We build packing lines for food and building-material plants. We now need our own floor-standing palletizing arm with a protective cover and a carton gripper, because customers lose bought arms to dust.

1. Volume: 300 a year, made to order.
2. Payload: 140 kg at the tool mounting, gripper included. Reach: 2.7 m from the turning axis to the middle of the tool mounting.
3. Cartons: up to 50 kg, 350 to 420 mm wide and up to 380 mm high. They stay level, and weak bottoms must not open. They arrive on a conveyor, open below, with 50 mm rollers at 115 mm pitch.
4. Stack: cartons' undersides from 150 to 1,500 mm above the floor, the highest out to 1.9 m from the turning axis. The arm serves at least 270° round itself.
5. Rate: six cartons a minute.
6. Tool mounting: ISO 9409-1-125-6-M10, since customers own other tools.
7. On a stop, or if power or air fails, neither arm nor carton may drop.
8. Environment: fine dust and light splashes. The cover must follow every movement, and come off for service without unplugging or dismantling anything.
9. Site: concrete floor. The stand covers at most 900 x 900 mm. Total mass is at most 1,500 kg.
10. Supply: three-phase 400 V, about 5 kW in use, and air at 6 bar. A control cabinet with the servo drives is supplied separately.
11. Cost to make, without the cabinet: €38,000.
12. We machine, weld and assemble. Around us are suppliers of mouldings, textiles, forgings, sheet metal, castings in iron and light alloy, rubber goods, gears, extrusions, heat treatment and standard automation parts.

# The design

## What the stack asks of the arm

The gripper and the heaviest carton come to about 95 kg, but customers' own tools may use the full 140 kg, so that sizes the arm.

Links of 1,100 and 1,080 mm start 260 mm out from the turning axis, and the tool sits 220 mm beyond the wrist pivot. I keep 20° to 160° between the links, since the linkage loses its leverage near straight. The tool then reaches 2,627 mm. Even straight links would give only 2,660, so the 2.7 m is missed. Forearm and upper link must each grow by 80 mm: the tool then reaches 2,706 mm and axis 3 holds 2,300 N m, but the lower arm is twisted harder.

A carton's underside hangs 921 mm below the wrist pivot. With the lower arm upright and the forearm 20° up, a robot bolted straight to the floor lifts it to 660 + 1,100 + 369 − 921 = 1,208 mm. The stack needs 1,500, so a 580 mm pedestal goes underneath.

## Keeping weight off the shoulder

| Choice | Taken | Alternative, and why it loses |
|---|---|---|
| Forearm drive | In the turret, through crank and rod | At the elbow: load, wrist and links put over 5,000 N m on the shoulder before the drive's own weight; the reducer is rated 4,900 |
| Level wrist | Two levelling links | A pitch motor: a fifth servo axis to buy, and more weight at the wrist |
| Lower arm and forearm | Cast aluminium | Iron with the same walls: the two together add roughly 900 N m, about all that the shoulder drive has to spare |
| Cables at the turret | Up a hollow axis | Slip ring for power and encoders: costly, and 270° doesn't need it |
| Cover | Cloth suit | Rigid shells: they can't follow three moving parallelograms |

With closed parallelograms, the shoulder carries everything beyond the elbow as if it hung at the elbow. That is about 300 kg: 300 × 9.81 × 1.1 = 3,240 N m, plus about 360 for the lower arm.

## Four drives

| Axis | Needed | Available |
|---|---|---|
| 1, turret | quick swings at full reach | 3,130 N m rated, 7,800 peak, 145°/s |
| 2, lower arm | 3,600 N m held | 35 × 159 × 0.8 = 4,450 N m |
| 3, forearm | (140 + 62) × 9.81 × 1.08 = 2,140 N m held | 4,450 N m |
| 4, tool | about 6 kg m² × 17 rad/s² = 100 N m | 410 N m |

Axes 2 and 3 share one motor and one reducer type, which helps the cost. The reducers' own main bearings carry the turret and links. A stub axle and a spherical roller bearing join lower arm and crank, so that each steadies the other.

On axis 1, a 28-tooth pinion and 92-tooth gear set the motor aside and leave the middle free. The load's inertia at full reach is 140 × 2.63² = 970 kg m²; I double it for the arm. Peak torque then gives 4 rad/s², and a quarter turn takes about 1.25 s.

## The rod that moves the forearm

The crank pin and tail pin stand 490 mm from their axes. At 20° or 160° between the links, peak torque pulls the rod with 11,100 / (0.49 × sin 20°) = 66 kN. Its smallest section, across an eye, has about 1,600 mm²: 41 MPa on average.

That pull would bend a pin held on one side, so both rod ends lie in cast clevises. Each eye has two tapered roller bearings. Shared evenly, each takes 33 kN against a static rating of 71; pin tilt will load one harder.

## Holding a weak carton without air

A 63 mm cylinder closes the jaw with about 1,650 N. Its 160 mm stroke sets the pads 314 to 474 mm apart. At a friction of 0.55, a 50 kg carton needs 490 / (2 × 0.55) = 446 N. A spring-applied rod lock holds 1,500 N when air fails.

Under the carton's edge swings a toe with five fingers, 50 mm wide at 115 mm pitch, which pass between the rollers. As it swings, the bar that carries them dips about 5 mm below the rollers' tops, so the clamp first lifts the carton by 10 mm. Half a carton loads its hinge with 245 N × 45 mm = 11 N m; the toe cylinder gives 480 N × 30 mm = 14 N m. Swung out, the toe reaches about 100 mm beyond the near plate, so that side must be open on the pallet.

## Lines that twist, and two that don't

The harness rises through a 70 mm bore in axis 1. Each line runs free for at least 0.95 m, so 165° of turn gives 174° a metre; the cable allows 180. With 3% to spare, the harness must be twisted through its full life before release. It continues through the hollow arms. At the wrist, a rotary union with a slip ring passes air and signals, because ±300° would wring a short cable.

## A suit with cloth to spare

Eight covers of coated polyester, 1 mm thick, lap over each other. Tucks behind the cuffs pay out twice their depth as the joints bend. Every cover is slit from its hem to each opening and shut with hook-and-loop, so it wraps round the finished arm.

## Materials and processes at 300 a year

| Pieces | Material | Process, and what it asks |
|---|---|---|
| Pedestal | S235 plate | Cut and welded; top milled after welding |
| Base, turret, motor adapters, counterweight | Cast iron | Sand cast; 1.5° draft, 3 mm stock on machined faces |
| Crank, triangle, links, drive rod, wrist housing | Ductile iron | Sand cast; cored where hollow |
| Lower arm, forearm | A356, T6 | Sand cast; openings to hold the cores |
| Pins, axles | 42CrMo4 | Turned, seats ground |
| Centre gear, pinion | 16MnCr5 | Hobbed, case-hardened; bore and seat ground |
| Bushes, spacers, tool flange, cable tube | C45 | Turned |
| Jaw bars, saddles, mount plate | 6061-T6 | Milled |
| Gripper beams | 6063-T6 | Slotted profile, sawn |
| Toe and levers | Stainless 304 | Sawn and laser cut, then welded |
| Pads, gaskets | NBR | Die cut |
| Covers | Coated polyester | Cut and sewn |

Sand patterns suit this volume; permanent dies with large cores would have too few castings to pay for them. Motors, reducers, bearings, rails, cylinders and valves are bought.

## Building and opening it

Base, waist reducer and turret are joined on the bench, where their screws can be reached from below. Four M20 threads in the turret take eyebolts for the lift onto the anchored pedestal. Lower arm and crank go in together, then the reducers from both sides, the forearm, rods, wrist, harness and gripper. The suit comes last. Three threads in each drive-rod pin's flange jack it out. The encoder battery has its own cover, so the 400 V plate stays shut.

## Check against the brief

| Target | Verdict |
|---|---|
| 140 kg | Holding torque met: 3,600 of 4,450 N m on axis 2. Strength **missed**: the forearm's tail and the lower arm have safety factors of 1.03 and 1.11, not 1.5. Fatigue of the castings to be tested |
| Reach 2.7 m | **Missed**: 2.63 m |
| Cartons | Width met: 314 to 474 mm. Height met: 441 mm of room. Level: met by the two links, as long as the arms beside them (1,100 and 1,080 mm). Weak bottoms to be tested, as the clamp alone holds them for the first 10 mm of lift and at least the last 31 mm of setting down, while the fingers swing out below |
| Stack | Met: 1,788 mm at most; at 1,500 mm, out to 2.1 m; at 150 mm, with the wrist pivot 169 mm below the shoulder, out to 2.5 m |
| 270° | Met: 330° |
| Six a minute | To be tested; two quarter turns use 2.5 of 10 s |
| Tool mounting | Threads, dowel and 80 mm pilot met. **Missed** for tools with a solid spigot: screw heads fill the recess out to 70 mm across. The flange must be 10 mm thicker, so that nothing stands in the recess; that costs 10 mm of lift. With the gripper that much lower, the model's motion check fails at the suit, so the suit must be altered, and arm and suit must be checked through every movement |
| Nothing drops | Jaw lock met: 1,500 against 446 N at rest, and against √(490² + 526²) / (2 × 0.55) = 654 N when axis 1 stops at 4 rad/s², which adds 50 × 4 × 2.63 = 526 N sideways. The toe has no lock: how long trapped air keeps a weak bottom shut must be tested, or it gets a lock too. Brakes to be tested: axis 2 asks 3,600 / 159 = 23 N m at the motor |
| Dust and splashes | To be tested |
| Cover follows every movement | **Missed** with the forearm right down, where the turret's rear is bared; otherwise to be tested |
| Cover removable | Met: all eight covers are slit, and only hook-and-loop, elastic and a drawcord hold them |
| Stand | Met: 800 x 800 mm |
| 1,500 kg | Estimated at 1,290; to be weighed |
| 400 V, 5 kW, 6 bar | Voltage met: 400 V motors. Air met at 6 bar, where the toe gives 14 N m against 11. At 4.5 bar, where the pressure switch halts the arm, it gives only 10.8, so the switch must be set to 5. Mean power to be tested |
| €38,000 | Not costed: parts, castings and hours must be priced before release. Served by the passive wrist, like shoulder drives, sand castings and unground gear flanks |

The tightest spot is the forearm's tail at the foot of its clevis: an estimated 165 MPa against about 170. The lower arm in torsion is next, at ±54 against about 60. A break in either drops the load, and margins of 3 and 11% are too thin for castings: both spots need more metal, worked out with the longer forearm for a safety factor of at least 1.5. Axis 2 has 850 N m to spare for the weight. Both need load tests before release.

The suit has limits too. With the forearm right down, the skirt rides up and bares the turret's rear. It needs a folded gusset over the counterweight, which lifts it, with elastic to draw the folds in again; a trial must show how deep, and that the hem stays down. Drawn-out tucks hang slack until someone folds them back, so they need elastic as well. 55 mm of the upper link stays bare, a painted shank without a joint.

The model below doesn't have the longer forearm and upper link, the stronger castings, the thicker tool flange, the skirt's gusset, the tucks' elastic or the pressure switch set to 5 bar yet. Please don't release it for production until it has all six changes.

design.py (build123d, millimetres) builds the pieces and their assembly, and ends with product, the parts list, where each made piece names the folder of its shop programs. Its other words: bodies: what moves as one, the first standing still; joins: how the copies of a body hold; joints: a tree, each at 0 in the pose drawn; stops: copies that meet at the end of a range; loops: pins that close a linkage; couples: gears, screws, belts and cables; cables: drawn only; order: each copy with the way it comes from, and how far; show: about six seconds of the product at work; stands: false if it is held, hung or bolted down; mounted: what a wall, door or bench holds; slings: cloth or cord fast to two bodies; bends: pressed aside as the other moves; yearly: how many are made in a year; spec: the ratings, loads, sizes and flows of such a product; drives: what moves each axis; tools: tool points with their payload; unit: two parts of one bought reducer or screw. Part 1 of 5:

FILE: design.py
"""Four-axis palletizing arm (140 kg at the flange, 2.7 m) in a cloth suit, on a pedestal, with a side-clamp carton gripper."""

import math
from bisect import bisect
from collections import defaultdict
from functools import cache
from heapq import heappop, heappush
from itertools import accumulate
from random import Random

from build123d import *


# ---------------------------------------------------------------- linkage
PEDESTAL_H = 580
SHOULDER_OUT, SHOULDER_UP = 260, 660  # axes 2 and 3 from axis 1 and from the base's sole
LOWER_ARM, FOREARM, TAIL = 1100, 1080, 490
WRIST_OUT, WRIST_DOWN = 220, 290  # tool face from the wrist pivot
REAR_LEVER, REAR_ANGLE = 210, 158  # short side of the lower levelling parallelogram
FRONT_LEVER, FRONT_ANGLE = 290, 41  # short side of the upper levelling parallelogram
LEAN, DIP = 5, 6
PEDESTAL_TURN, GRIPPER_TURN = 20, 22
LINK_SIDE, ROD_SIDE = 138, -73  # middle of the levelling links and of the drive rod; + is the arm's right side, -y


def polar(r, degrees):
    return r * math.cos(math.radians(degrees)), r * math.sin(math.radians(degrees))


def toward(r, degrees):
    """A step in the arm's plane, at an angle above level."""
    out, up = polar(r, degrees)
    return Vector(out, 0, up)


SHOULDER = Vector(SHOULDER_OUT, 0, PEDESTAL_H + SHOULDER_UP)
ELBOW = SHOULDER + toward(LOWER_ARM, 90 + LEAN)
WRIST = ELBOW + toward(FOREARM, -DIP)
CRANK_PIN, TAIL_PIN = (p + toward(TAIL, 180 - DIP) for p in (SHOULDER, ELBOW))
HORN_PIN, REAR_PIN = (p + toward(REAR_LEVER, REAR_ANGLE) for p in (SHOULDER, ELBOW))
FRONT_PIN, WRIST_HORN_PIN = (p + toward(FRONT_LEVER, FRONT_ANGLE) for p in (ELBOW, WRIST))
TOOL = WRIST + Vector(WRIST_OUT, 0, -WRIST_DOWN)

# ---------------------------------------------------------------- features
DRAFT = 1.5  # on cast walls; the pattern maker's R3 in inside corners isn't drawn
STOCK = 3  # on cast faces that are machined
TOOLING = 6.8  # holes that a casting is screwed down by
LEAD = 1  # lead-in chamfer of bores and spigots
FIT = 0.02  # off a ground shaft that slides into a bored hole
DOWEL, DOWEL_L, DOWEL_IN, DOWEL_LAND = 10, 28, 19.5, 1.2  # a diamond pin clocks a large reducer's output to its casting
DOWEL_SHANK, DOWEL_DEEP, DOWEL_SOCKET = DOWEL + 0.02, 20, 9  # its p6 shank; the depths of the two blind holes that shut it in
ZERO_PIN = 10  # reamed holes that one pin passes when an axis stands at its zero
FINE = 1.5  # pitch of fine threads
O_CORD, O_GROOVE_W, O_GROOVE_DEEP = 3, 4, 2.4  # O-rings are squeezed by 20%
PORT, PORT_THREAD = 12, 14  # grease ports, M12 x 1.5
PITCH = {3: 0.5, 4: 0.7, 5: 0.8, 6: 1, 8: 1.25, 10: 1.5, 12: 1.75, 16: 2, 20: 2.5}
TAP_DRILL = {3: 2.5, 4: 3.3, 5: 4.2, 6: 5, 8: 6.8, 10: 8.5, 12: 10.2, 16: 14, 20: 17.5}
CLEAR = {3: 3.4, 4: 4.5, 5: 5.5, 6: 6.6, 8: 9, 10: 11, 12: 13.5, 16: 17.5, 20: 22}
SLOPE = math.tan(math.radians(DRAFT))
ORIGIN = [(0, 0)]


def circle_of(pcd, count, start=0, about=(0, 0)):
    return [tuple(a + b for a, b in zip(about, polar(pcd / 2, start + 360 * k / count))) for k in range(count)]


def corners(x, y):
    return [(x, y), (-x, y), (-x, -y), (x, -y)]


def spun(profile):
    """A solid turned about z from its half section, points (diameter, z)."""
    return Solid.revolve(Face(Wire.make_polygon([(d / 2, 0, z) for d, z in profile])), 360, Axis.Z)


def rod(d, z0, z1):
    return spun([(0, z0), (d, z0), (d, z1), (0, z1)])


def cuboid(xs, ys, zs):
    return Solid.make_box(xs[1] - xs[0], ys[1] - ys[0], zs[1] - zs[0], Plane((xs[0], ys[0], zs[0])))


def put(shape, spots=ORIGIN, on=Plane.XY, mode=Mode.ADD):
    """Adds a shape to the piece in hand at each spot of a plane."""
    add([on.location * Pos(*spot) * shape for spot in spots], mode=mode)


def sink(profile, spots, on):
    """Cuts holes into a face, whose normal points out of the metal; the profile is points (diameter, depth)."""
    put(spun([(0, -profile[0][1]), *[(d, -depth) for d, depth in profile], (0, -profile[-1][1])]), spots, on, Mode.SUBTRACT)


def drilled(d, depth, spots, on):
    sink([(d, 0), (d, depth)], spots, on)


def pointed(d, depth, spots, on):
    """A blind hole with the drill's point."""
    sink([(d, 0), (d, depth), (d / 10, depth + d / 4)], spots, on)


def bored(d, depth, spots, on, lead=LEAD):
    sink([(d + 2 * lead, 0), (d, lead), (d, depth)], spots, on)


def spot_faced(d, spots, on, height=15):
    sink([(d, -height), (d, 0)], spots, on)


def counterbored(m, d, recess, depth, spots, on):
    sink([(d, 0), (d, recess), (CLEAR[m], recess), (CLEAR[m], depth)], spots, on)


def tapped(m, depth, spots, on, through=False):
    """Threads are plain; a blind one is drilled three pitches deeper."""
    sink([(m, 0), (m, depth)] + [(TAP_DRILL[m], depth), (TAP_DRILL[m], depth + 3 * PITCH[m])] * (not through), spots, on)


def ported(depth, spots, on):
    """For a plug, which comes out to fill or drain grease."""
    sink([(PORT, -2), (PORT, PORT_THREAD), (PORT - FINE, PORT_THREAD), (PORT - FINE, depth)], spots, on)


def grooved(d, spots, on):
    """For an O-ring in a face; d is the groove's inner wall."""
    put(spun([(d, 0), (d, -O_GROOVE_DEEP), (d + 2 * O_GROOVE_W, -O_GROOVE_DEEP), (d + 2 * O_GROOVE_W, 0)]), spots, on, Mode.SUBTRACT)


def tooling_holes(depth, spots, on):
    """For the screws that hold a casting on the machine's table."""
    drilled(TOOLING, depth, spots, on)


def top(z):
    return Plane.XY.offset(z)


def under(z):
    """A face that looks down; its x is the piece's, its y the opposite."""
    return Plane((0, 0, z), x_dir=(1, 0, 0), z_dir=(0, 0, -1))


def flipped(spots):
    return [(x, -y) for x, y in spots]


def belt(circles, z=0, less=0):
    """The outline round circles (x, y, r), taken anticlockwise; a negative r is a hollow bend. less sets it in all round."""
    circles = [(Vector(x, y, z), r - less) for x, y, r in circles]
    if len(circles) == 1:
        return Wire.make_circle(circles[0][1], Plane(circles[0][0]))
    normals = []
    for (a, ra), (b, rb) in zip(circles, circles[1:] + circles[:1]):
        normals.append(math.degrees(math.atan2((b - a).Y, (b - a).X) - math.acos((ra - rb) / (b - a).length)))
    edges = []
    for k, (c, r) in enumerate(circles):
        (after, r_after), a0, a1 = circles[(k + 1) % len(circles)], normals[k - 1], normals[k]
        sweep = (a1 - a0) % 360 - 360 * (r < 0)
        edges.append(Edge.make_three_point_arc(*(c + Vector(*polar(r, a0 + sweep * f)) for f in (0, 0.5, 1))))
        edges.append(Edge.make_line(c + Vector(*polar(r, a1)), after + Vector(*polar(r_after, a1))))
    return Wire(edges)


def slab(circles, parting, *ends, edge=4, slope=SLOPE):
    """A cast form: the outline at the parting, drafted toward each end, with its edges there rounded."""
    levels = sorted({parting, *ends})
    solid = Solid.make_loft([belt(circles, z, slope * abs(z - parting)) for z in levels], ruled=True)
    rounded = [e for e in solid.edges() if any(abs(e.center().Z - z) < 1e-4 for z in ends)]
    return solid.fillet(edge, rounded) if edge else solid


def round_corners(x, y, r, about=(0, 0)):
    return [(about[0] + u, about[1] + v, r) for u, v in corners(x - r, y - r)]


def involute(module, teeth, backlash):
    """The outline of a 20 degree spur gear with a tooth on +x."""
    pitch, alpha = module * teeth / 2, math.radians(20)
    base, root, tip = pitch * math.cos(alpha), pitch - 1.25 * module, pitch + module
    roll = lambda r: math.tan(math.acos(base / r)) - math.acos(base / r)
    half = lambda r: math.degrees((math.pi * module - 2 * backlash) / (4 * pitch) + roll(pitch) - roll(max(r, base)))
    radii, edges = [root + (tip - root) * k / 4 for k in range(5)], []
    for k in range(teeth):
        a = 360 * k / teeth
        edges += [Edge.make_spline([Vector(*polar(r, a + way * half(r))) for r in radii[::-way]]) for way in (-1, 1)]
        edges.append(Edge.make_three_point_arc(*(polar(tip, a + f * half(tip)) for f in (-1, 0, 1))))
        edges.append(Edge.make_three_point_arc(polar(root, a + half(root)), polar(root, a + 180 / teeth), polar(root, a + 360 / teeth - half(root))))
    return Face(Wire(edges))


# ---------------------------------------------------------------- pedestal: welded plate
FOOT, FOOT_T = 800, 20
COLUMN, WALL_T = 600, 12
TOP, TOP_T, TOP_R, TOP_SKIM, TOP_ISLAND = 620, 24, 40, 1, 380  # milled flat after welding, all but an island under the base's hollow
TOP_HOLES = circle_of(340, 4, 45)
WALL_H = PEDESTAL_H - FOOT_T - TOP_T
WINDOW_W, WINDOW_H, WINDOW_R, WINDOW_SILL = 240, 310, 45, 190
GUSSET_W, GUSSET_H, GUSSET_LAND, GUSSET_AT = 85, 185, 15, 190
MANHOLE = 300  # through the foot plate; the top plate is whole, and closes the base
ANCHORS = corners(355, 355) + corners(355, 100) + corners(100, 355)
BASE_BOLTS = corners(240, 190) + corners(190, 240)
BASE_DOWELS, BASE_DOWEL, BASE_DOWEL_L, BASE_DOWEL_IN = [(0, 245), (0, -255)], 16, 50, 22  # unlike distances, so the base goes on one way only
DOWEL_HOLE, DOWEL_SLOT = 16.05, (20, 16.1)  # the base takes the first in a hole and the second in a slot
REGULATOR_Y, REGULATOR_Z, REGULATOR_EARS = 135, 410, (-50, -75)
DUMP_UP = 105  # the dump valve stands above the regulator, behind the skirt's hem
REGULATOR_HOLES = [(-REGULATOR_Y + x, REGULATOR_Z - FOOT_T + y) for y in (0, DUMP_UP) for x in REGULATOR_EARS]


def make_foot_plate():
    with BuildPart() as plate:
        with BuildSketch():
            RectangleRounded(FOOT, FOOT, 10)
            Circle(MANHOLE / 2, mode=Mode.SUBTRACT)
            with Locations(*ANCHORS):
                Circle(CLEAR[20] / 2, mode=Mode.SUBTRACT)
        extrude(amount=FOOT_T)
    return plate.part


def make_pedestal_wall(regulator=False):
    """Four of them stand round the column, each against the next one's inner face."""
    with BuildPart() as wall:
        with BuildSketch():
            with Locations((-WALL_T / 2, WALL_H / 2)):
                Rectangle(COLUMN - WALL_T, WALL_H)
            with Locations((0, WINDOW_SILL + WINDOW_H / 2)):
                RectangleRounded(WINDOW_W, WINDOW_H, WINDOW_R, mode=Mode.SUBTRACT)
        extrude(amount=WALL_T)
        if regulator:
            tapped(6, WALL_T, REGULATOR_HOLES, top(WALL_T), through=True)
    return wall.part


def make_pedestal_rear_wall():
    return make_pedestal_wall(regulator=True)


def make_gusset():
    with BuildPart() as gusset:
        with BuildSketch():
            Polygon((0, 0), (GUSSET_W, 0), (GUSSET_W, GUSSET_LAND), (GUSSET_LAND, GUSSET_H), (0, GUSSET_H), align=None)
        extrude(amount=WALL_T)
    return gusset.part


def make_top_plate():
    with BuildPart() as plate:
        with BuildSketch():
            RectangleRounded(TOP, TOP, TOP_R)
        extrude(amount=TOP_T)
        with BuildSketch(top(TOP_T)):
            Circle(TOP_ISLAND / 2)
        extrude(amount=TOP_SKIM)
        tooling_holes(TOP_T + TOP_SKIM, TOP_HOLES, top(TOP_T + TOP_SKIM))
        tapped(20, TOP_T, BASE_BOLTS, top(TOP_T), through=True)
        drilled(BASE_DOWEL, TOP_T, BASE_DOWELS, top(TOP_T))
    return plate.part


# ---------------------------------------------------------------- base: all under the skirt
SOLE, SOLE_R, SOLE_T, SOLE_SEAT = 560, 60, 35, 32
BASE_H, BASE_ROOF, BASE_WALL = 165, 33, 22
DRUM_FOOT, DRUM_TOP = 440, 340
BOX_REAR, BOX_W, BOX_H, BOX_ROOF = -315, 310, 140, 110  # connector box
PANEL_H, PANEL_T, PANEL_Z = 124, 3, 64  # two plates close its rear face
PANEL_X, PANEL_W, LID_X, LID_W = -54, 180, 97, 90  # connector plate and battery cover
HATCH_H, HATCH_R, HATCH_RIM, GASKET_T, GASKET_GAP = 90, 6, 10, 2, 1.6
PANEL_SCREWS = [(PANEL_X + x, y) for x in (-75, 0, 75) for y in (-53, 53)]
LID_SCREWS, BONDING_HOLE = [(LID_X + x, y) for x, y in corners(30, 53)], (44, 20)
HARNESS_CLAMP_X, HARNESS_CLAMP_SCREWS = -190, [(0, -80), (0, 80)]
STOP_RADIUS, STOP_LUG_X, STOP_LUG_L, STOP_LUG_W, STOP_LUG_TOP = 290, -252, 108, 50, 166  # the turret's post meets this lug at 168 degrees either way
WAIST_ZERO, WAIST_ZERO_DEEP, WAIST_DOWEL = [(-262, 0)], 16, [(0, 140)]
AT_PANEL = Plane((BOX_REAR, 0, PANEL_Z), x_dir=(0, -1, 0), z_dir=(-1, 0, 0))
AT_HARNESS_CLAMP = Plane((HARNESS_CLAMP_X, 0, BOX_ROOF), x_dir=(1, 0, 0), z_dir=(0, 0, -1))
WAIST_PILOT, WAIST_BOLTS = 130, circle_of(220, 8, 22.5)
ROOF_HOLES, SOLE_HOLES = circle_of(220, 8), corners(120, 255)
DRAIN, DRAIN_D, DRAIN_O = [(135, 0)], PORT - FINE, 16  # the grease of axis 1 leaves through the reducer's sole, and by a plug in the base's front
DRAIN_X, DRAIN_Z, DRAIN_BOSS_W, DRAIN_BOSS_TOP = 200, 146, 36, 161
AT_DRAIN = Plane((DRAIN_X - SLOPE * (DRAIN_Z - SOLE_T), 0, DRAIN_Z), z_dir=(1, 0, 0))
DRAIN_DOWN, DRAIN_ALONG = BASE_H - DRAIN_Z, DRAIN_X - DRAIN[0][0] + 4


def base_form():
    with BuildPart() as casting:
        add(slab(round_corners(SOLE / 2, SOLE / 2, SOLE_R), -STOCK, SOLE_T, edge=6))
        with BuildSketch(Plane.XZ) as drum:
            Polygon((0, 0), (DRUM_FOOT / 2 + 20, 0), (DRUM_FOOT / 2 + 20, SOLE_T), (DRUM_FOOT / 2, SOLE_T), (DRUM_TOP / 2, BASE_H + STOCK), (0, BASE_H + STOCK), align=None)
            fillet(drum.vertices().filter_by(lambda v: abs(v.X - DRUM_FOOT / 2) < 1e-6), 15)
        revolve(axis=Axis.Z)
        add(slab(round_corners(110, BOX_W / 2, 14, (BOX_REAR - 14 + 110, 0)), -STOCK, BOX_H, edge=8))
        split(bisect_by=AT_PANEL.offset(STOCK), keep=Keep.BOTTOM)
        add(slab(round_corners(STOP_LUG_L / 2, STOP_LUG_W / 2, 8, (STOP_LUG_X, 0)), BOX_H - 10, STOP_LUG_TOP, edge=2))
        add(slab(round_corners(25, DRAIN_BOSS_W / 2, 6, (DRAIN_X - 25, 0)), SOLE_T, DRAIN_BOSS_TOP, edge=2))
    return casting.part


def base_core():
    """The inside, open below, the way for the harness and the two hatches."""
    with BuildPart() as core:
        add(slab([(0, 0, DRUM_FOOT / 2 - 6)], -STOCK, BASE_H - BASE_ROOF - STOCK, edge=10, slope=0.38))
        add(slab([(0, 0, DRUM_FOOT / 2 - 6)], -STOCK, -40, edge=0))
        add(slab(round_corners(95, BOX_W / 2 - 14, 9, (BOX_REAR + BASE_WALL + 95, 0)), -STOCK, -40, BOX_ROOF, edge=5))
        add(slab([(0, 0, WAIST_PILOT / 2 - STOCK)], BASE_H - BASE_ROOF - 10, BASE_H + 35, edge=0))
        for x, w in ((PANEL_X, PANEL_W), (LID_X, LID_W)):
            put(slab(round_corners(w / 2 - HATCH_RIM, HATCH_H / 2, HATCH_R, (x, 0)), STOCK, -BASE_WALL - 12, edge=0, slope=0), on=AT_PANEL)
    return core.part


def make_base():
    with BuildPart() as base:
        add(base_form())
        add(base_core(), mode=Mode.SUBTRACT)
        for face in (under(0), AT_PANEL):
            split(bisect_by=face, keep=Keep.BOTTOM)
        spot_faced(DRUM_TOP + 10, ORIGIN, top(BASE_H))
        bored(WAIST_PILOT, BASE_ROOF + 10, ORIGIN, top(BASE_H))
        drilled(DOWEL, DOWEL_DEEP, WAIST_DOWEL, top(BASE_H))
        drilled(ZERO_PIN, WAIST_ZERO_DEEP, WAIST_ZERO, top(STOP_LUG_TOP))
        spot_faced(30, WAIST_BOLTS, under(BASE_H - BASE_ROOF))
        drilled(CLEAR[16], BASE_ROOF, WAIST_BOLTS, top(BASE_H))
        spot_faced(36, BASE_BOLTS, top(SOLE_SEAT))
        drilled(CLEAR[20], SOLE_SEAT, BASE_BOLTS, top(SOLE_SEAT))
        drilled(DOWEL_HOLE, SOLE_T + 5, flipped(BASE_DOWELS[:1]), under(0))
        with BuildSketch():
            with Locations(BASE_DOWELS[1]):
                SlotOverall(*DOWEL_SLOT, rotation=90)
        extrude(amount=SOLE_T, mode=Mode.SUBTRACT)
        tooling_holes(BASE_ROOF + 2 * STOCK, ROOF_HOLES, top(BASE_H))
        tooling_holes(SOLE_T, SOLE_HOLES, top(SOLE_T))
        tapped(6, 14, [*PANEL_SCREWS, *LID_SCREWS, BONDING_HOLE], AT_PANEL)
        tapped(8, 18, HARNESS_CLAMP_SCREWS, AT_HARNESS_CLAMP)
        drilled(DRAIN_D, DRAIN_DOWN, DRAIN, top(BASE_H))
        grooved(DRAIN_O, DRAIN, top(BASE_H))
        ported(DRAIN_ALONG, ORIGIN, AT_DRAIN)
        pointed(DRAIN_D, DRAIN_ALONG, ORIGIN, AT_DRAIN)
    return base.part


POST, POST_H, POST_SOCKET, POST_THREAD = 60, 190, 85, 26
POST_OUT, POST_COLLAR, POST_COLLAR_T = POST - 0.05, 63, 3
POST_SLEEVE, POST_SLEEVE_BORE, POST_SLEEVE_L = 70, 58, 40  # stretched over the collar


def make_stop_post():
    """Stands in a socket of the turret. It bears the stalled drive of axis 1 at 120 MPa; in a crash at full speed it bends, takes up the 5.7 kJ, and is renewed."""
    with BuildPart() as post:
        neck = POST_H - POST_COLLAR_T
        add(spun([(0, 0), (POST_OUT - 2 * LEAD, 0), (POST_OUT, LEAD), (POST_OUT, neck), (POST_COLLAR, neck), (POST_COLLAR, POST_H - LEAD), (POST_COLLAR - 2 * LEAD, POST_H), (0, POST_H)]))
        tapped(12, POST_THREAD, ORIGIN, under(0))
    return post.part


POWER_HOLE, SIGNAL_HOLE, AIR_HOLE, EARTH_HOLE = (PANEL_X, 23), (-108, -24), (-58, -24), (-4, -24)
POWER_CUTOUT, POWER_EARS = (112, 35), corners(65, 16)  # rectangular connector, size 24B
POWER_SCREWS = [(POWER_HOLE[0] + x, POWER_HOLE[1] + y) for x, y in POWER_EARS]
BOARD_W, BOARD_H, BOARD_T, STANDOFF_H = 84, 58, 1.6, 10
BOARD_HOLES = corners(BOARD_W / 2 - 4.5, BOARD_H / 2 - 4.5)
BOARD_INLET, BOARD_OUTLETS = (-30, 0), corners(18, 18)  # its plugs
CELL_AT, CELL_PEG = (18, 0), 3.2
CELL_PEGS = circle_of(16.95, 2, 0, CELL_AT)  # of the cell's holder
STANDOFFS, STANDOFF_HOLE = [(LID_X + y, x) for x, y in BOARD_HOLES], 4.2  # the board stands upright


def make_hatch_plate(x, width, thickness, holes, cutout=None):
    """holes are (diameter, spots); cutout is (middle, width, height, corner radius)."""
    with BuildPart() as plate:
        with BuildSketch():
            with Locations((x, 0)):
                RectangleRounded(width, PANEL_H, HATCH_R)
            for d, spots in holes:
                with Locations(*spots):
                    Circle(d / 2, mode=Mode.SUBTRACT)
            if cutout:
                with Locations(cutout[0]):
                    RectangleRounded(*cutout[1:], mode=Mode.SUBTRACT)
        extrude(amount=thickness)
    return plate.part


def make_connector_plate():
    holes = [(32.5, [SIGNAL_HOLE]), (16.5, [AIR_HOLE]), (CLEAR[6], [*PANEL_SCREWS, EARTH_HOLE]), (4, POWER_SCREWS)]
    return make_hatch_plate(PANEL_X, PANEL_W, PANEL_T, holes, (POWER_HOLE, *POWER_CUTOUT, 3))


def make_battery_cover():
    """Carries the encoder board, so that the cell is changed with the 400 V plate left shut."""
    return make_hatch_plate(LID_X, LID_W, PANEL_T, [(CLEAR[6], LID_SCREWS), (STANDOFF_HOLE, STANDOFFS)])


def make_gasket(x, width, screws):
    return make_hatch_plate(x, width, GASKET_T, [(CLEAR[6], screws)], ((x, 0), width - 2 * HATCH_RIM, HATCH_H, HATCH_R))


def make_panel_gasket():
    return make_gasket(PANEL_X, PANEL_W, PANEL_SCREWS)


def make_cover_gasket():
    return make_gasket(LID_X, LID_W, LID_SCREWS)


def make_encoder_board():
    """Feeds the four encoders with 5 V, and from its 3.6 V cell while the controller is off."""
    with BuildPart() as board:
        with BuildSketch():
            RectangleRounded(BOARD_W, BOARD_H, 2)
            with Locations(*BOARD_HOLES):
                Circle(1.6, mode=Mode.SUBTRACT)
            with Locations(*CELL_PEGS):
                Circle(CELL_PEG / 2, mode=Mode.SUBTRACT)
        extrude(amount=BOARD_T)
    return board.part


# ---------------------------------------------------------------- axis 1: hollow reducer and spur stage
WAIST_FLANGE, WAIST_SPIGOT, WAIST_FLANGE_Z, WAIST_FLANGE_T = 460, 390, 85, 30  # heights from the base's top
WAIST_CARRIER, WAIST_H, WAIST_RIM, WAIST_RATIO = 310, 90, 105, 36
TURRET_BOLTS = circle_of(428, 12, 15)
INPUT_D, INPUT_BORE, INPUT_H, GEAR_BOLTS = 140, 84, 113, circle_of(120, 6)
GEAR_PILOT, GEAR_SEAL_W = 100, 7  # the gear is bedded in flange sealant; its seal stops on the reducer's spigot, and runs on the cable tube
MOTOR_O, TUBE_O, WAIST_O, HUB_O, CASE_O = 128, 84, 398, 214, 288  # grooves of the O-rings round the grease
MODULE, GEAR_TEETH, PINION_TEETH, GEAR_W, PINION_W, BACKLASH = 2.5, 92, 28, 28, 32, 0.15
GEAR_WEB, GEAR_DISH = 14, 190
WAIST_MOTOR_ANGLE = 215
WAIST_MOTOR = polar(MODULE * (GEAR_TEETH + PINION_TEETH) / 2, WAIST_MOTOR_ANGLE)
TUBE_D, TUBE_BORE, TUBE_L, TUBE_FLANGE, TUBE_FLANGE_T, TUBE_SCREWS = 80, 70, 200, 110, 6, circle_of(100, 3, 95)
TUBE_OUT = TUBE_D - 0.1

# Motors: flange, pilot, bolt circle, bolt, shaft, shaft length, key (width, height, length), ends of stator, brake and encoder, their diameters, the shaft's bore, the power plug's thread
BIG = dict(flange=180, pilot=114.3, pcd=200, bolt=12, plate=18, shaft=35, out=79, key=(10, 8, 50), body=175, brake=213, end=241, rotor=108, brake_d=130, cap_d=84, spindle=12, bore=0, plug=40)
SMALL = dict(flange=130, pilot=110, pcd=145, bolt=8, plate=12, shaft=48, out=55, key=(6, 6, 32), body=130, brake=175, end=210, rotor=72, brake_d=110, cap_d=84, spindle=40, bore=34, plug=23)
KEY_SUNK = 0.6  # share of a key's height that lies in the shaft


def motor_bolts(size, about=(0, 0), turn=0):
    return circle_of(size["pcd"], 4, 45 + turn, about)


def keyway_top(size):
    """From the axis to the floor of the keyway in a hub."""
    return size["shaft"] / 2 + size["key"][1] * (1 - KEY_SUNK) + 0.2


def make_centre_gear():
    """Both gears are case-hardened to 60 HRC, and then ground in bore and seat. The flanks stay as hobbed"""
    with BuildPart() as gear:
        extrude(involute(MODULE, GEAR_TEETH, BACKLASH), amount=GEAR_W, dir=(0, 0, 1))
        sink([(GEAR_DISH, 0), (GEAR_DISH - 8, GEAR_W - GEAR_WEB)], ORIGIN, top(GEAR_W))
        for on in (under(0), top(GEAR_WEB)):
            bored(GEAR_PILOT, GEAR_WEB, ORIGIN, on)
        drilled(CLEAR[8], GEAR_WEB, GEAR_BOLTS, top(GEAR_WEB))
    return gear.part


PINION_HUB, PINION_L, PINION_FILLET, KEYWAY_R = 54, 68, 0.8, 0.5  # sharp corners at its hub and in its keyway would crack in the quench


def make_pinion():
    with BuildPart() as pinion:
        extrude(involute(MODULE, PINION_TEETH, BACKLASH), amount=PINION_W, dir=(0, 0, 1))
        add(spun([(0, PINION_W), (PINION_HUB, PINION_W), (PINION_HUB, PINION_L - LEAD), (PINION_HUB - 2 * LEAD, PINION_L), (0, PINION_L)]))
        fillet(pinion.faces().filter_by(GeomType.CYLINDER).sort_by(Axis.Z)[-1].edges().sort_by(Axis.Z)[0], PINION_FILLET)
        bored(BIG["shaft"] + FIT, PINION_L, ORIGIN, top(PINION_L))
        with BuildSketch():
            RectangleRounded(keyway_top(BIG), BIG["key"][0], KEYWAY_R, align=(Align.MIN, Align.CENTER))
        extrude(amount=PINION_L, mode=Mode.SUBTRACT)
    return pinion.part


END_WASHER, END_WASHER_T = 48, 5


def make_end_washer():
    with BuildPart() as washer:
        add(spun([(CLEAR[12], 0), (END_WASHER, 0), (END_WASHER, END_WASHER_T - LEAD), (END_WASHER - 2 * LEAD, END_WASHER_T), (CLEAR[12], END_WASHER_T)]))
    return washer.part


def make_cable_tube():
    """Turns with the turret and keeps the harness off the gears; a plastic bushing rounds each mouth."""
    with BuildPart() as tube:
        add(spun([(TUBE_BORE, LEAD - TUBE_L), (TUBE_BORE + 2 * LEAD, -TUBE_L), (TUBE_OUT - 2 * LEAD, -TUBE_L), (TUBE_OUT, LEAD - TUBE_L), (TUBE_OUT, 0), (TUBE_FLANGE, 0), (TUBE_FLANGE, TUBE_FLANGE_T), (TUBE_BORE + 2 * LEAD, TUBE_FLANGE_T), (TUBE_BORE, TUBE_FLANGE_T - LEAD)]))
        drilled(CLEAR[5], TUBE_FLANGE_T, TUBE_SCREWS, top(TUBE_FLANGE_T))
    return tube.part


# ---------------------------------------------------------------- rod-end pivots
PIN_FLANGE, PIN_FLANGE_T, PIN_JOURNAL, PIN_SEAT, PIN_PCD = 76, 5, 50, 40, 64
PIN_REACH, ROD_PIN_REACH = 76, 86  # from the flange's face to the middle of the eye: levelling links, drive rod
EYE, EYE_W, EYE_BORE, EYE_RIB, EYE_RIB_BORE, EYE_BEARING_W = 92, 70, 68, 8, 60, 19  # two tapered roller bearings 32008X; the rib leaves each cage 4 of room
EYE_STACK = EYE_RIB / 2 + EYE_BEARING_W  # from the eye's middle to each cone's outer face
EYE_MOUTH, EYE_MOUTH_DEEP, EYE_SEAL_W = 72, 9, 7  # the counterbore that seal and cap stop in
IRON_TIGHT, ALLOY_TIGHT, OUTER_RING_TIGHT = 0.04, 0.06, 0.01  # a bore under its ring's size: cups in iron (P7) and in aluminium (R7), the crank's bearing (K7)
BOSS_R, BOSS_L, PIN_RECESS = 46, 38, 80
PIVOT_SPACER, AXLE_SPACER = 46, 67  # the largest abutments that the cages of 32008X and 32012X allow
CLEVIS_R, CLEVIS_GAP, CLEVIS_EAR = 52, EYE_W / 2 + 3, 22  # each end of the drive rod lies between two ears; half the gap, and the far ear
CLEVIS_BRIDGE = [(130, 24, 28), (70, 37, 25)]  # joins the ears: from the pin toward the link's root, and away from the rod
CLEVIS_GUSSET, CLEVIS_GUSSET_H, CLEVIS_GUSSET_SLOPE = (146, 16, 34), 48, 0.6  # runs the bridge out into the link
CLEVIS_FACE = CLEVIS_GAP + CLEVIS_EAR
CLEVIS_STACK = CLEVIS_FACE + 1  # where the end plate bears, clear of the far ear
ROD_BUSH_L, JACKING_HOLES = CLEVIS_STACK - EYE_STACK, circle_of(PIN_PCD, 3, 60)
END_SCREW, END_SCREW_L, END_SCREW_HEAD, PIN_THREAD, STACK_PROUD = 12, 30, 26.9, 26, 0.5  # ISO 10642; the cones stand proud of their pin's end
PIVOT_PLATE, AXLE_PLATE = (52, 9), (74, 12)  # diameter and thickness of the end plates


def pin_screws(about=(0, 0), turn=0):
    return circle_of(PIN_PCD, 3, turn, about)


def pin_seat(spot, on, length=BOSS_L, turn=0):
    """Seat, bore and tapped holes for a pivot pin, all cut from the pin's side."""
    spot_faced(PIN_RECESS, [spot], on, 30)
    bored(PIN_JOURNAL, length + 3, [spot], on)
    tapped(6, 15, pin_screws(spot, turn), on)


def clevis_outline(x, way):
    """Round the pin at x and the bridge, on a link whose root lies toward way."""
    return [(x, 0, CLEVIS_R), *[(x + way * u, v, r) for u, v, r in CLEVIS_BRIDGE][::way]]


def clevis(x, way):
    """The cast bridge and far ear, with the stock on its face; the link itself is the near ear."""
    outline, near, inner, outer = clevis_outline(x, way), *(ROD_SIDE + way * z for z in (CLEVIS_GAP + 5, -CLEVIS_GAP, -CLEVIS_FACE))
    add(slab([(u, v, r - 2) for u, v, r in outline[1:]], inner, near, edge=0, slope=0))
    add(slab([(x + way * CLEVIS_GUSSET[0], *CLEVIS_GUSSET[1:])], near, near - way * CLEVIS_GUSSET_H, edge=0, slope=CLEVIS_GUSSET_SLOPE))
    add(slab(outline, inner, outer + way, edge=3))
    add(slab([(x, 0, PIN_RECESS / 2)], outer + way, outer - way * STOCK, edge=0))


def clevis_faces(way):
    """The seat of the pin's flange, and the far ear's face."""
    seat, face = ROD_SIDE + way * ROD_PIN_REACH, ROD_SIDE - way * CLEVIS_FACE
    return (top(seat), under(face)) if way > 0 else (under(seat), top(face))


def clevis_seats(x, way):
    """Both ears are bored in line from the pin's side."""
    seat, face = clevis_faces(way)
    pin_seat((x, 0), seat, ROD_PIN_REACH + CLEVIS_FACE)
    spot_faced(PIN_RECESS + 4, [(x, 0)], face)
    bored(PIN_JOURNAL, CLEVIS_EAR, [(x, 0)], face)


def cup_seat(mouth, mouth_deep, bore, deep, spots, on):
    """The counterbore of a seal or cap, and under it the seat of a bearing's cup."""
    bored(mouth, mouth_deep, spots, on)
    bored(bore, deep - mouth_deep, spots, on.offset(-mouth_deep), LEAD / 2)


def pin_profile(flange, flange_t, journal, shoulder, seat, stack):
    """A flanged pin: journal, and the seat of bearings that end at stack."""
    s, end = seat - FIT, stack - STACK_PROUD
    return [(0, -flange_t), (flange - 2 * LEAD, -flange_t), (flange, LEAD - flange_t), (flange, 0), (journal, 0), (journal, shoulder - LEAD), (journal - 2 * LEAD, shoulder), (s, shoulder), (s, end - LEAD), (s - 2 * LEAD, end), (0, end)]


def eye_pin_profile(reach, stack):
    return pin_profile(PIN_FLANGE, PIN_FLANGE_T, PIN_JOURNAL - FIT, reach - EYE_STACK, PIN_SEAT, reach + stack)


PIVOT_PIN, ROD_PIN = eye_pin_profile(PIN_REACH, EYE_STACK), eye_pin_profile(ROD_PIN_REACH, CLEVIS_STACK)


def make_flanged_pin(profile, m, screws, jacking=()):
    with BuildPart() as pin:
        add(spun(profile))
        drilled(CLEAR[m], -profile[0][1], screws, top(0))
        if jacking:
            tapped(m, -profile[0][1], jacking, top(0), through=True)
        tapped(END_SCREW, PIN_THREAD, ORIGIN, top(profile[-1][1]))
    return pin.part


def make_pivot_pin():
    return make_flanged_pin(PIVOT_PIN, 6, pin_screws())


def make_rod_pin():
    """Slides by hand through both ears of a clevis, which share the rod's 66 kN. Its own three screws jack it out."""
    return make_flanged_pin(ROD_PIN, 6, pin_screws(), JACKING_HOLES)


def make_end_plate(d, thickness):
    """Its screw clamps both cones, and the spacer that sets their preload, against the pin's shoulder."""
    with BuildPart() as plate:
        add(spun([(0, 0), (d, 0), (d, thickness - LEAD), (d - 2 * LEAD, thickness), (0, thickness)]))
        sink([(END_SCREW_HEAD, 0), (CLEAR[END_SCREW], (END_SCREW_HEAD - CLEAR[END_SCREW]) / 2), (CLEAR[END_SCREW], thickness)], ORIGIN, top(thickness))
    return plate.part


def make_pivot_end_plate():
    return make_end_plate(*PIVOT_PLATE)


def make_axle_end_plate():
    return make_end_plate(*AXLE_PLATE)


# ---------------------------------------------------------------- turret, from the face on the reducer
TURRET_Z = PEDESTAL_H + BASE_H + WAIST_FLANGE_Z
RING, DECK_LOW, DECK_TOP, DECK_PAD, DECK_FRONT = 470, 70, 100, 106, 462
AXIS_Z = SHOULDER.Z - TURRET_Z
CHEEK_R, CHEEK_TOP, CHEEK_IN, CHEEK_OUT, CHEEK_SEAT, DECK_HALF = 190, 178, 164, 216, 225, 240
HORN = (HORN_PIN.X, HORN_PIN.Z - TURRET_Z)
CABLE_EYE, CABLE_EYE_AT = 50, (130, 170)
BUFFER, BUFFER_H, BUFFER_THREAD, BUFFER_BOSS_R = 80, 40, 22, 46
STOP_WALL, STOP_WALL_T, BUTTRESS_W, STOP_TOP, HEEL_STOP_Z = 400, 54, 60, 276, 228  # the wall between the cheeks that carries five buffers
TOP_STOPS = [(448, y) for y in (-44, 44, 128)]  # two for the lower arm laid forward, one for the crank's heel
HEEL_STOPS = [(-70, 0), (70, 0)]  # on the wall's rear face, for the heel of the lower arm leaning back
AT_STOP_WALL = Plane((STOP_WALL + SLOPE * (HEEL_STOP_Z - DECK_LOW), 0, HEEL_STOP_Z), x_dir=(0, -1, 0), z_dir=(-1, 0, SLOPE))
CRANK_STOP, CRANK_STOP_Z, CRANK_STOP_TILT = (-130, 127), 140, 16  # under the crank, square to the edge that meets it
AT_CRANK_STOP = Plane((*CRANK_STOP, CRANK_STOP_Z), z_dir=toward(1, 90 + CRANK_STOP_TILT))
BUFFER_SEATS = [(TOP_STOPS, top(STOP_TOP)), (ORIGIN, AT_CRANK_STOP), (HEEL_STOPS, AT_STOP_WALL)]
POST_BOSS_R, ZERO_EAR = 70, (30, 85)  # socket of the stop post; underside and top of the ear for the zeroing pin
LEAD_CLAMP_AT, LEAD_CLAMP_Z = (-30, -205), 150  # the boss for the clamp of motor 1's leads
HEEL, HEEL_R, CRANK_ZERO = polar(190, 160), 32, polar(200, 35)  # on the lower arm and on the crank; each has its zeroing hole there
CHEEK_ZERO = {1: (SHOULDER_OUT - HEEL[1], AXIS_Z + HEEL[0]), -1: (SHOULDER_OUT - CRANK_ZERO[0], AXIS_Z - CRANK_ZERO[1])}  # lower arm upright, forearm level
OUTPUT_FACE, CASE_SPIGOT, CASE_FLANGE, CASE_BOLTS = 165, 284, 340, circle_of(312, 12, 0)
CHEEK_CORE, PIN_CORE = CASE_SPIGOT - 2 * STOCK, PIN_JOURNAL - 2 * STOCK
CHEEK_FEET = [(90, 260), (372, 235)]  # with the deck's edge, what it lies on to be bored
DECK_HOLES, CHEEK_HOLES = [(x, y) for x in (260, 365) for y in (-90, 90)], [(60, 140), (220, 135), (350, 140), *CHEEK_FEET]
FILL_PORT = (-45, 90)  # new grease goes in over the gears, and drives the old down through the reducer
# Four M20 eyebolts, DIN 580, lift the waist group, or the whole robot with its arm folded. They come out before the skirt goes on.
LIFTING_HOLES, LIFTING_Z, LIFTING_BOSS, LIFTING_THREAD = [(x, y) for x in (85, 400) for y in (-196, 196)], 584, 44, 32
GATE_PAD, GATE_W, GATE_H = DECK_FRONT + 38, 56, 22  # where the runner is milled off


def cheek_face(side, y):
    """A face of the right (+1, at -y) or left cheek, with its origin on the shoulder axis."""
    return Plane((SHOULDER_OUT, -side * y, AXIS_Z), x_dir=(side, 0, 0), z_dir=(0, -side, 0))


def on_cheek(side, spot):
    return side * (spot[0] - SHOULDER_OUT), spot[1] - AXIS_Z


def cheek(side):
    """Its outline seen from the side, within the drafted section seen from the front."""
    rise = AXIS_Z + CHEEK_TOP - DECK_LOW
    outline = belt([(20, DECK_LOW - 40, 20), (DECK_FRONT - 20, DECK_LOW - 40, 20), (SHOULDER_OUT, AXIS_Z, CHEEK_R), (*HORN, BOSS_R + 4)])
    section = [(CHEEK_IN, DECK_LOW), (CHEEK_OUT, DECK_LOW), (CHEEK_OUT - SLOPE * rise, DECK_LOW + rise), (CHEEK_IN + SLOPE * rise, DECK_LOW + rise)]
    wall = Solid.extrude(Face(Wire.make_polygon([(-100, -side * y, z) for y, z in section])), (700, 0, 0))
    solid = (wall & Solid.extrude(Plane.XZ.offset(300) * Face(outline), (0, 600, 0))).solid()
    return solid.fillet(6, [e for e in solid.edges() if e.center().Z > DECK_LOW + 1 and abs(e.tangent_at(0.5).Y) < 0.5])


def turret_casting():
    deck = [(0, 0, RING / 2), (*WAIST_MOTOR, 132), (20, 30 - DECK_HALF, 30), (DECK_FRONT - 20, 30 - DECK_HALF, 30), (DECK_FRONT - 20, DECK_HALF - 30, 30), (20, DECK_HALF - 30, 30)]
    with BuildPart() as casting:
        add(slab(deck, DECK_LOW, DECK_TOP, edge=3))
        add(slab([(0, 0, RING / 2)], DECK_LOW, -STOCK, edge=2))
        add(slab(round_corners(60, GATE_W / 2, 8, (DECK_FRONT + 50, 0)), DECK_LOW, DECK_LOW + GATE_H, edge=2))
        add(slab([(0, 0, 64), (*WAIST_MOTOR, 122)], DECK_LOW, DECK_PAD + STOCK, edge=2))
        for side in (1, -1):
            add(cheek(side))
            put(slab([(0, 0, CASE_FLANGE / 2 + 4)], -30, STOCK, edge=2), on=cheek_face(side, CHEEK_SEAT))
            put(slab([(0, 0, 18)], -45, 0, edge=2), [on_cheek(side, spot) for spot in CHEEK_FEET], cheek_face(side, DECK_HALF))
            put(rod(CHEEK_CORE, CHEEK_IN, CHEEK_SEAT + STOCK), on=cheek_face(side, 0), mode=Mode.SUBTRACT)
            put(rod(CABLE_EYE, CHEEK_IN, CHEEK_OUT), [on_cheek(side, CABLE_EYE_AT)], cheek_face(side, 0), Mode.SUBTRACT)
            add(slab([(160, side * 140, 14), (DECK_FRONT - 30, side * 205, 14)], DECK_LOW, 20, edge=6))  # rib under the cheek
        put(spun([(0, -74), (12, -74), (LIFTING_BOSS, -46), (LIFTING_BOSS, STOCK), (0, STOCK)]), LIFTING_HOLES, top(LIFTING_Z))
        put(slab([(*on_cheek(1, HORN), BOSS_R - 2)], -20, STOCK, edge=2), on=cheek_face(1, LINK_SIDE + PIN_REACH))
        put(rod(EYE + 16, CHEEK_IN, LINK_SIDE + EYE_W / 2 + 4), [on_cheek(1, HORN)], cheek_face(1, 0), Mode.SUBTRACT)  # room for the lower link's eye
        put(rod(PIN_CORE, CHEEK_IN, CHEEK_SEAT + STOCK), [on_cheek(1, HORN)], cheek_face(1, 0), Mode.SUBTRACT)
        add(slab([(STOP_RADIUS, 0, POST_BOSS_R)], DECK_LOW, -STOCK, edge=2))
        add(slab([(20 - RING / 2, 0, 30), (*WAIST_ZERO[0], 18)], DECK_LOW, *ZERO_EAR, edge=3))
        add(slab(round_corners(STOP_WALL_T / 2, (CHEEK_IN + CHEEK_OUT) / 2, 12, (STOP_WALL + STOP_WALL_T / 2, 0)), DECK_LOW, STOP_TOP, edge=2))
        put(slab(round_corners(BUFFER_BOSS_R - 10, BUTTRESS_W / 2, 20, (10, 0)), DECK_LOW, STOP_TOP, edge=2), TOP_STOPS)
        add(slab([(*CRANK_STOP, BUFFER_BOSS_R)], DECK_LOW, CRANK_STOP_Z + 20, edge=0).split(AT_CRANK_STOP, Keep.BOTTOM))
        add(slab([(*LEAD_CLAMP_AT, 20)], DECK_LOW, LEAD_CLAMP_Z, edge=2))
        add(slab([(0, 0, WAIST_SPIGOT / 2 - STOCK)], -STOCK, DECK_LOW, edge=4), mode=Mode.SUBTRACT)
        add(slab([(STOP_RADIUS, 0, POST / 2 - STOCK)], -STOCK, DECK_LOW, edge=4), mode=Mode.SUBTRACT)
    return casting.part


def make_turret():
    with BuildPart() as turret:
        add(turret_casting())
        for face in (under(0), Plane.YZ.offset(GATE_PAD)):
            split(bisect_by=face, keep=Keep.BOTTOM)
        bored(WAIST_SPIGOT, 25, ORIGIN, under(0))
        tapped(12, 28, TURRET_BOLTS, under(0))
        bored(POST, POST_SOCKET, [(STOP_RADIUS, 0)], under(0))
        drilled(CLEAR[12], DECK_TOP, [(STOP_RADIUS, 0)], under(0))
        drilled(ZERO_PIN, ZERO_EAR[1], WAIST_ZERO, under(0))
        ported(DECK_TOP - DECK_LOW, [FILL_PORT], top(DECK_TOP))
        spot_faced(LIFTING_BOSS + 2, LIFTING_HOLES, top(LIFTING_Z))
        tapped(20, LIFTING_THREAD, LIFTING_HOLES, top(LIFTING_Z))
        extrude(Face(belt([(0, 0, 70), (*WAIST_MOTOR, 128)], DECK_PAD)), amount=10, dir=(0, 0, 1), mode=Mode.SUBTRACT)
        bored(TUBE_D, DECK_PAD - DECK_LOW, ORIGIN, top(DECK_PAD))
        tapped(5, 12, TUBE_SCREWS, top(DECK_PAD))
        grooved(TUBE_O, ORIGIN, top(DECK_PAD))
        bored(BIG["pilot"], DECK_PAD - DECK_LOW + 1, [WAIST_MOTOR], top(DECK_PAD))
        grooved(MOTOR_O, [WAIST_MOTOR], top(DECK_PAD))
        tapped(12, 22, motor_bolts(BIG, WAIST_MOTOR, WAIST_MOTOR_ANGLE), top(DECK_PAD))
        for spots, on in BUFFER_SEATS:
            tapped(12, BUFFER_THREAD, spots, on)
        tapped(6, 14, [LEAD_CLAMP_AT], top(LEAD_CLAMP_Z))
        tooling_holes(DECK_TOP - DECK_LOW, DECK_HOLES, top(DECK_TOP))
        for side in (1, -1):
            tooling_holes(DECK_HALF - CHEEK_IN, [on_cheek(side, spot) for spot in CHEEK_HOLES], cheek_face(side, DECK_HALF))
            seat = cheek_face(side, CHEEK_SEAT)
            spot_faced(CASE_FLANGE + 10, ORIGIN, seat)
            bored(CASE_SPIGOT, CHEEK_SEAT - CHEEK_IN, ORIGIN, seat)
            tapped(12, 28, CASE_BOLTS, seat)
            drilled(ZERO_PIN, CHEEK_SEAT - CHEEK_IN, [on_cheek(side, CHEEK_ZERO[side])], seat)
        spot_faced(2 * BOSS_R, [on_cheek(1, HORN)], cheek_face(1, LINK_SIDE + PIN_REACH))
        pin_seat(on_cheek(1, HORN), cheek_face(1, LINK_SIDE + PIN_REACH))
    return turret.part


# ---------------------------------------------------------------- axes 2 and 3: heights from the reducer's output face
CARRIER, CARRIER_H, CARRIER_PILOT, CARRIER_GRIP, HUB_BOLTS, HUB_DOWEL = 245, 130, 100, 90, circle_of(190, 12, 15), [(70, 0)]
CASE_FLANGE_Z, CASE_FLANGE_T, CASE_H, SHOULDER_RATIO = CHEEK_SEAT - OUTPUT_FACE, 55, 130, 159
ADAPTER_H, ADAPTER_RECESS, ADAPTER_SPIGOT, ADAPTER_RIM = 50, 19, 17, 25
HUB_R, HUB_THREAD, ADAPTER_HOLES, ADAPTER_PORTS = 119, 34, circle_of(320, 4, 15), circle_of(210, 4)  # whichever way round it is fitted, one port is on top and one below


def adapter_casting():
    with BuildPart() as casting:
        add(slab([(0, 0, CASE_FLANGE / 2)], ADAPTER_RECESS, -STOCK, ADAPTER_RIM + STOCK, edge=2))
        add(slab([(0, 0, 144)], ADAPTER_RECESS, ADAPTER_H + STOCK, edge=2))
        add(slab([(0, 0, CASE_SPIGOT / 2 - STOCK)], -STOCK, ADAPTER_RECESS, edge=2), mode=Mode.SUBTRACT)
        add(slab([(0, 0, BIG["pilot"] / 2 - STOCK)], ADAPTER_H + STOCK, ADAPTER_RECESS, edge=0), mode=Mode.SUBTRACT)
    return casting.part

def make_motor_adapter():
    """Closes a shoulder reducer and carries its motor. Both pilots are ground in one holding, so the input gear stands within 0.03 of the reducer's axis."""
    with BuildPart() as adapter:
        add(adapter_casting())
        for face in (under(0), top(ADAPTER_H)):
            split(bisect_by=face, keep=Keep.BOTTOM)
        bored(CASE_SPIGOT, ADAPTER_SPIGOT, ORIGIN, under(0))
        tooling_holes(ADAPTER_RIM + STOCK, ADAPTER_HOLES, top(ADAPTER_RIM + STOCK))
        bored(BIG["pilot"], ADAPTER_H, ORIGIN, top(ADAPTER_H))
        grooved(MOTOR_O, ORIGIN, top(ADAPTER_H))
        tapped(12, 20, motor_bolts(BIG), top(ADAPTER_H))
        ported(ADAPTER_H - ADAPTER_RECESS, ADAPTER_PORTS, top(ADAPTER_H))
        spot_faced(22, CASE_BOLTS, top(ADAPTER_RIM))
        drilled(CLEAR[12], ADAPTER_RIM, CASE_BOLTS, top(ADAPTER_RIM))
    return adapter.part


def hub_seat(on):
    """Pilot, dowel hole and tapped holes for a shoulder reducer's output."""
    bored(CARRIER_PILOT, 8, ORIGIN, on)
    drilled(DOWEL, DOWEL_DEEP, HUB_DOWEL, on)
    tapped(16, HUB_THREAD, HUB_BOLTS, on)


# Links lie along x from their first pivot; z is the pivots' axis, + on the arm's right side.
ARM_HALF, ARM_ROOT_R, ARM_TIP_R, ARM_WALL, ARM_EDGE = 100, 100, 76, 14, 30
ARM_BELLY, FORK_GAP, FORK_FACE, FORK_BORE = 710, 66, 98, 72  # the arm keeps its depth up to the fork; half the fork's gap
FOREARM_HALF, FOREARM_FACE, FOREARM_WALL, FOREARM_ROOT_R, FOREARM_TIP_R = 58, 60, 11, 78, 52
TAIL_ROOT_R, TAIL_TIP_R, TAIL_WALL = 74, 44, 20  # a closed box, as the rod pulls beside it
TAIL_ROOT_HALF, TAIL_HALF = 56, -ROD_SIDE - CLEVIS_GAP  # half its width at the elbow and at the pin
TAIL_HOLLOW, TAIL_PRINTS, TAIL_PRINT = (-425, -80), [(-210, 0), (-140, 0)], 24  # the ends of its core, and the holes that this is held by, where the box is wide
TAIL_TIP_PRINT = -395  # a third one, in the underside, where the box bends least
ELBOW_STOP, ELBOW_BUFFER_H = 18.5, 20  # forearm and tail each meet a buffer in the fork at this angle from the lower arm
CROTCH_WALL, CROTCH_FROM, CROTCH_TO, ELBOW_BUFFER_AT = 18, 370, 640, 415  # along the two walls that close the box, from the elbow
CROTCH_BRIDGE, CROTCH_FILLET = 385, 25  # a bridge joins their noses up to there, and all three blend into the fork's ears
CROTCH_WAY, CROTCH_WAY_EDGE = 44, 6  # the harness passes the bridge in a hole with rounded mouths
AXLE_FLANGE, AXLE_FLANGE_T, AXLE_SEAT, AXLE_PCD = 108, 10, 60, 92
BIG_BORE, BIG_RIB_BORE, BIG_BEARING_W, BIG_SUNK = 95, 86, 23, 13  # tapered roller bearings 32012X, and how deep they lie
BIG_MOUTH, SEAL_W, CAP_W = 100, 10, 12  # the counterbore that a seal or the cap stops in
STUB_PRESS, STUB_PRESS_L, STUB_COLLAR, CRANK_IN = 64, 58, 70, 104
STUB_BOSS, STUB_SOCKET = 110, STUB_PRESS_L + 2  # a boss inside the arm's hub lengthens the stub axle's seat
STUB_BEARING_BORE, STUB_BEARING_D, STUB_BEARING_W = 50, 90, 28  # sealed spherical roller bearing BS2-2210-2RS/C3, which passes the drive rod's pull to the arm
STUB_SHOULDER, STUB_SHOULDER_L, CRANK_RELIEF = 58, 2, 82  # the shoulders beside its two rings clear its seals
CRANK_SEAT = STUB_BEARING_W + 1  # the two reducers set the gap between arm and crank, so the outer ring has no stop
HARNESS_WAY, HEEL_SLOT, ARM_HOLES = 64, 72, [(x, y) for x in (280, 950) for y in (-30, 30)]


def fork_seats(x):
    """Both ears of a fork, for an axle that comes in from the left."""
    for on in (top(FORK_FACE), under(-FORK_FACE)):
        spot_faced(AXLE_FLANGE + 4, [(x, 0)], on)
        bored(FORK_BORE, FORK_FACE - FORK_GAP + 2, [(x, 0)], on)
    tapped(8, 18, circle_of(AXLE_PCD, 4, 45, (x, 0)), under(-FORK_FACE))


ARM_OUTLINE = [(0, 0, ARM_ROOT_R), (ARM_BELLY, 0, ARM_ROOT_R), (LOWER_ARM, 0, ARM_TIP_R), (ARM_BELLY, 0, ARM_ROOT_R)]


def crotch_face(way, root_r, tip_r, length):
    """The seat of the buffer for the forearm (way -1) or its tail, parallel to the edge that meets it; x leads away from the elbow."""
    c, s = polar(1, ELBOW_STOP + math.degrees(math.asin((root_r - tip_r) / length)))
    along, out = Vector(-c, way * s), Vector(s, way * c)
    return Plane(Vector(LOWER_ARM, 0) + along * ELBOW_BUFFER_AT - out * (root_r + ELBOW_BUFFER_H), x_dir=along, z_dir=out)


CROTCH_FACES = [crotch_face(-1, FOREARM_ROOT_R, FOREARM_TIP_R, FOREARM), crotch_face(1, TAIL_ROOT_R, TAIL_TIP_R, TAIL)]


def in_crotch_wall(face, at, out=-CROTCH_WALL / 2):
    return tuple(face.from_local_coords((at - ELBOW_BUFFER_AT, 0, out)))[:2]


def lower_arm_form():
    with BuildPart() as form:
        add(slab(ARM_OUTLINE, 0, -ARM_HALF, ARM_HALF, edge=ARM_EDGE))
        add(slab([(0, 0, HUB_R)], 0, -FORK_FACE - STOCK, OUTPUT_FACE + STOCK, edge=2))
        add(slab([(0, 0, ARM_ROOT_R + 4), (*HEEL, HEEL_R)], 0, -FORK_FACE, FORK_FACE, edge=4))
        add(slab([(LOWER_ARM, 0, 62)], 0, -FORK_FACE - STOCK, FORK_FACE + STOCK, edge=2))
    return form.part


def lower_arm_core():
    """The hollow, the fork's gap and the slot in the heel. The harness comes in by that slot, and leaves through the crotch's bridge, which shuts the box against torsion."""
    noses, backs, roots = ([in_crotch_wall(face, at) for face in CROTCH_FACES] for at in (CROTCH_FROM, CROTCH_BRIDGE, CROTCH_TO))
    flanks = [(*in_crotch_wall(face, CROTCH_TO, 2 * CROTCH_FILLET), 2 * CROTCH_FILLET) for face in CROTCH_FACES]
    end, inside, outside = LOWER_ARM + 110, ARM_ROOT_R - ARM_WALL, slab(ARM_OUTLINE, 0, -ARM_HALF, ARM_HALF, edge=0)
    gap = slab([(end, -ARM_ROOT_R, 20), (end, ARM_ROOT_R, 20), (*roots[1], 4), (*noses[1], -4), (*noses[0], -4), (*roots[0], 4)], 0, -FORK_GAP, FORK_GAP, edge=0)
    rounded = slab([(end, 0, 2 * ARM_ROOT_R), flanks[1], *[(*nose, -CROTCH_WALL / 2) for nose in noses[::-1]], flanks[0]], -FORK_GAP, -FORK_GAP, FORK_GAP, edge=CROTCH_FILLET, slope=0)
    with BuildPart() as core:
        add(slab([(0, 0, inside), (ARM_BELLY, 0, inside)], 0, -FORK_GAP, FORK_GAP, edge=16))
        add(slab([(230, 0, inside - 2), (490, 0, inside - 2)], 0, ARM_WALL - ARM_HALF, ARM_HALF - ARM_WALL, edge=20))
        add(slab([(0, 0, 80)], 0, 128, edge=8))
        add(slab([(0, 0, STUB_BOSS / 2)], -FORK_FACE, STUB_SOCKET - FORK_FACE, edge=8), mode=Mode.SUBTRACT)
        add(gap)
        for nose, root in zip(noses, roots):
            wall = slab([(*nose, CROTCH_WALL / 2), (*root, CROTCH_WALL / 2)], -ARM_HALF, ARM_HALF, edge=0, slope=0)
            add(wall & outside, mode=Mode.SUBTRACT)
        bridge = slab([(*at, CROTCH_WALL / 2) for at in noses + backs[::-1]], -ARM_HALF, ARM_HALF, edge=0, slope=0)
        add(bridge, mode=Mode.SUBTRACT)
        add((gap & outside) - rounded, mode=Mode.SUBTRACT)
        put(rod(CROTCH_WAY, -2 * CROTCH_WALL, 2 * CROTCH_WALL), on=Plane(bridge.center(), z_dir=(1, 0, 0)))
        fillet(core.edges(Select.NEW), CROTCH_WAY_EDGE)
        put(rod(HARNESS_WAY, -HUB_R - 20, 0), on=Plane.YZ)
        slot = slab([(*HEEL, HEEL_R + 30), (-80, -80, 30), (0, 110, 30)], 0, -HEEL_SLOT / 2, HEEL_SLOT / 2, edge=0)
        add(slot - slab([(0, 0, HUB_R - 1)], 0, -ARM_HALF, ARM_HALF, edge=0))
    return core.part


def make_lower_arm():
    with BuildPart() as arm:
        add(lower_arm_form())
        add(lower_arm_core(), mode=Mode.SUBTRACT)
        split(bisect_by=top(OUTPUT_FACE), keep=Keep.BOTTOM)
        hub_seat(top(OUTPUT_FACE))
        spot_faced(AXLE_FLANGE + 4, ORIGIN, under(-FORK_FACE))
        bored(STUB_PRESS, STUB_SOCKET + 2, ORIGIN, under(-FORK_FACE))
        fork_seats(LOWER_ARM)
        drilled(ZERO_PIN, FORK_FACE, [HEEL], top(FORK_FACE))
        for face in CROTCH_FACES:
            tapped(12, CROTCH_WALL, ORIGIN, face, through=True)
        tooling_holes(2 * ARM_HALF, ARM_HOLES, top(ARM_HALF))
    return arm.part


STUB_COLLAR_T, STUB_PRESSED, STUB_SEAT = CRANK_IN - FORK_FACE, STUB_PRESS + 0.08, STUB_BEARING_BORE + 0.02
STUB_COLLAR_STEPS = [(STUB_COLLAR, STUB_COLLAR_T - STUB_SHOULDER_L), (STUB_SHOULDER, STUB_COLLAR_T - STUB_SHOULDER_L), (STUB_SHOULDER, STUB_COLLAR_T)]


def make_stub_axle():
    """Pressed into the lower arm's hub; the crank's bearing runs on it."""
    with BuildPart() as stub:
        press, seat, end = STUB_PRESSED, STUB_SEAT, STUB_COLLAR_T + STUB_BEARING_W
        add(spun([(0, -STUB_PRESS_L), (press - 2 * LEAD, -STUB_PRESS_L), (press, LEAD - STUB_PRESS_L), (press, 0), (STUB_COLLAR, 0), *STUB_COLLAR_STEPS, (seat, STUB_COLLAR_T), (seat, end - LEAD), (seat - 2 * LEAD, end), (0, end)]))
    return stub.part


CRANK_BOX, CRANK_BACK, CRANK_FACE = 3 - OUTPUT_FACE, -147, ROD_SIDE - CLEVIS_GAP  # outer faces of the box and of the weight's arm, and the inner face of both
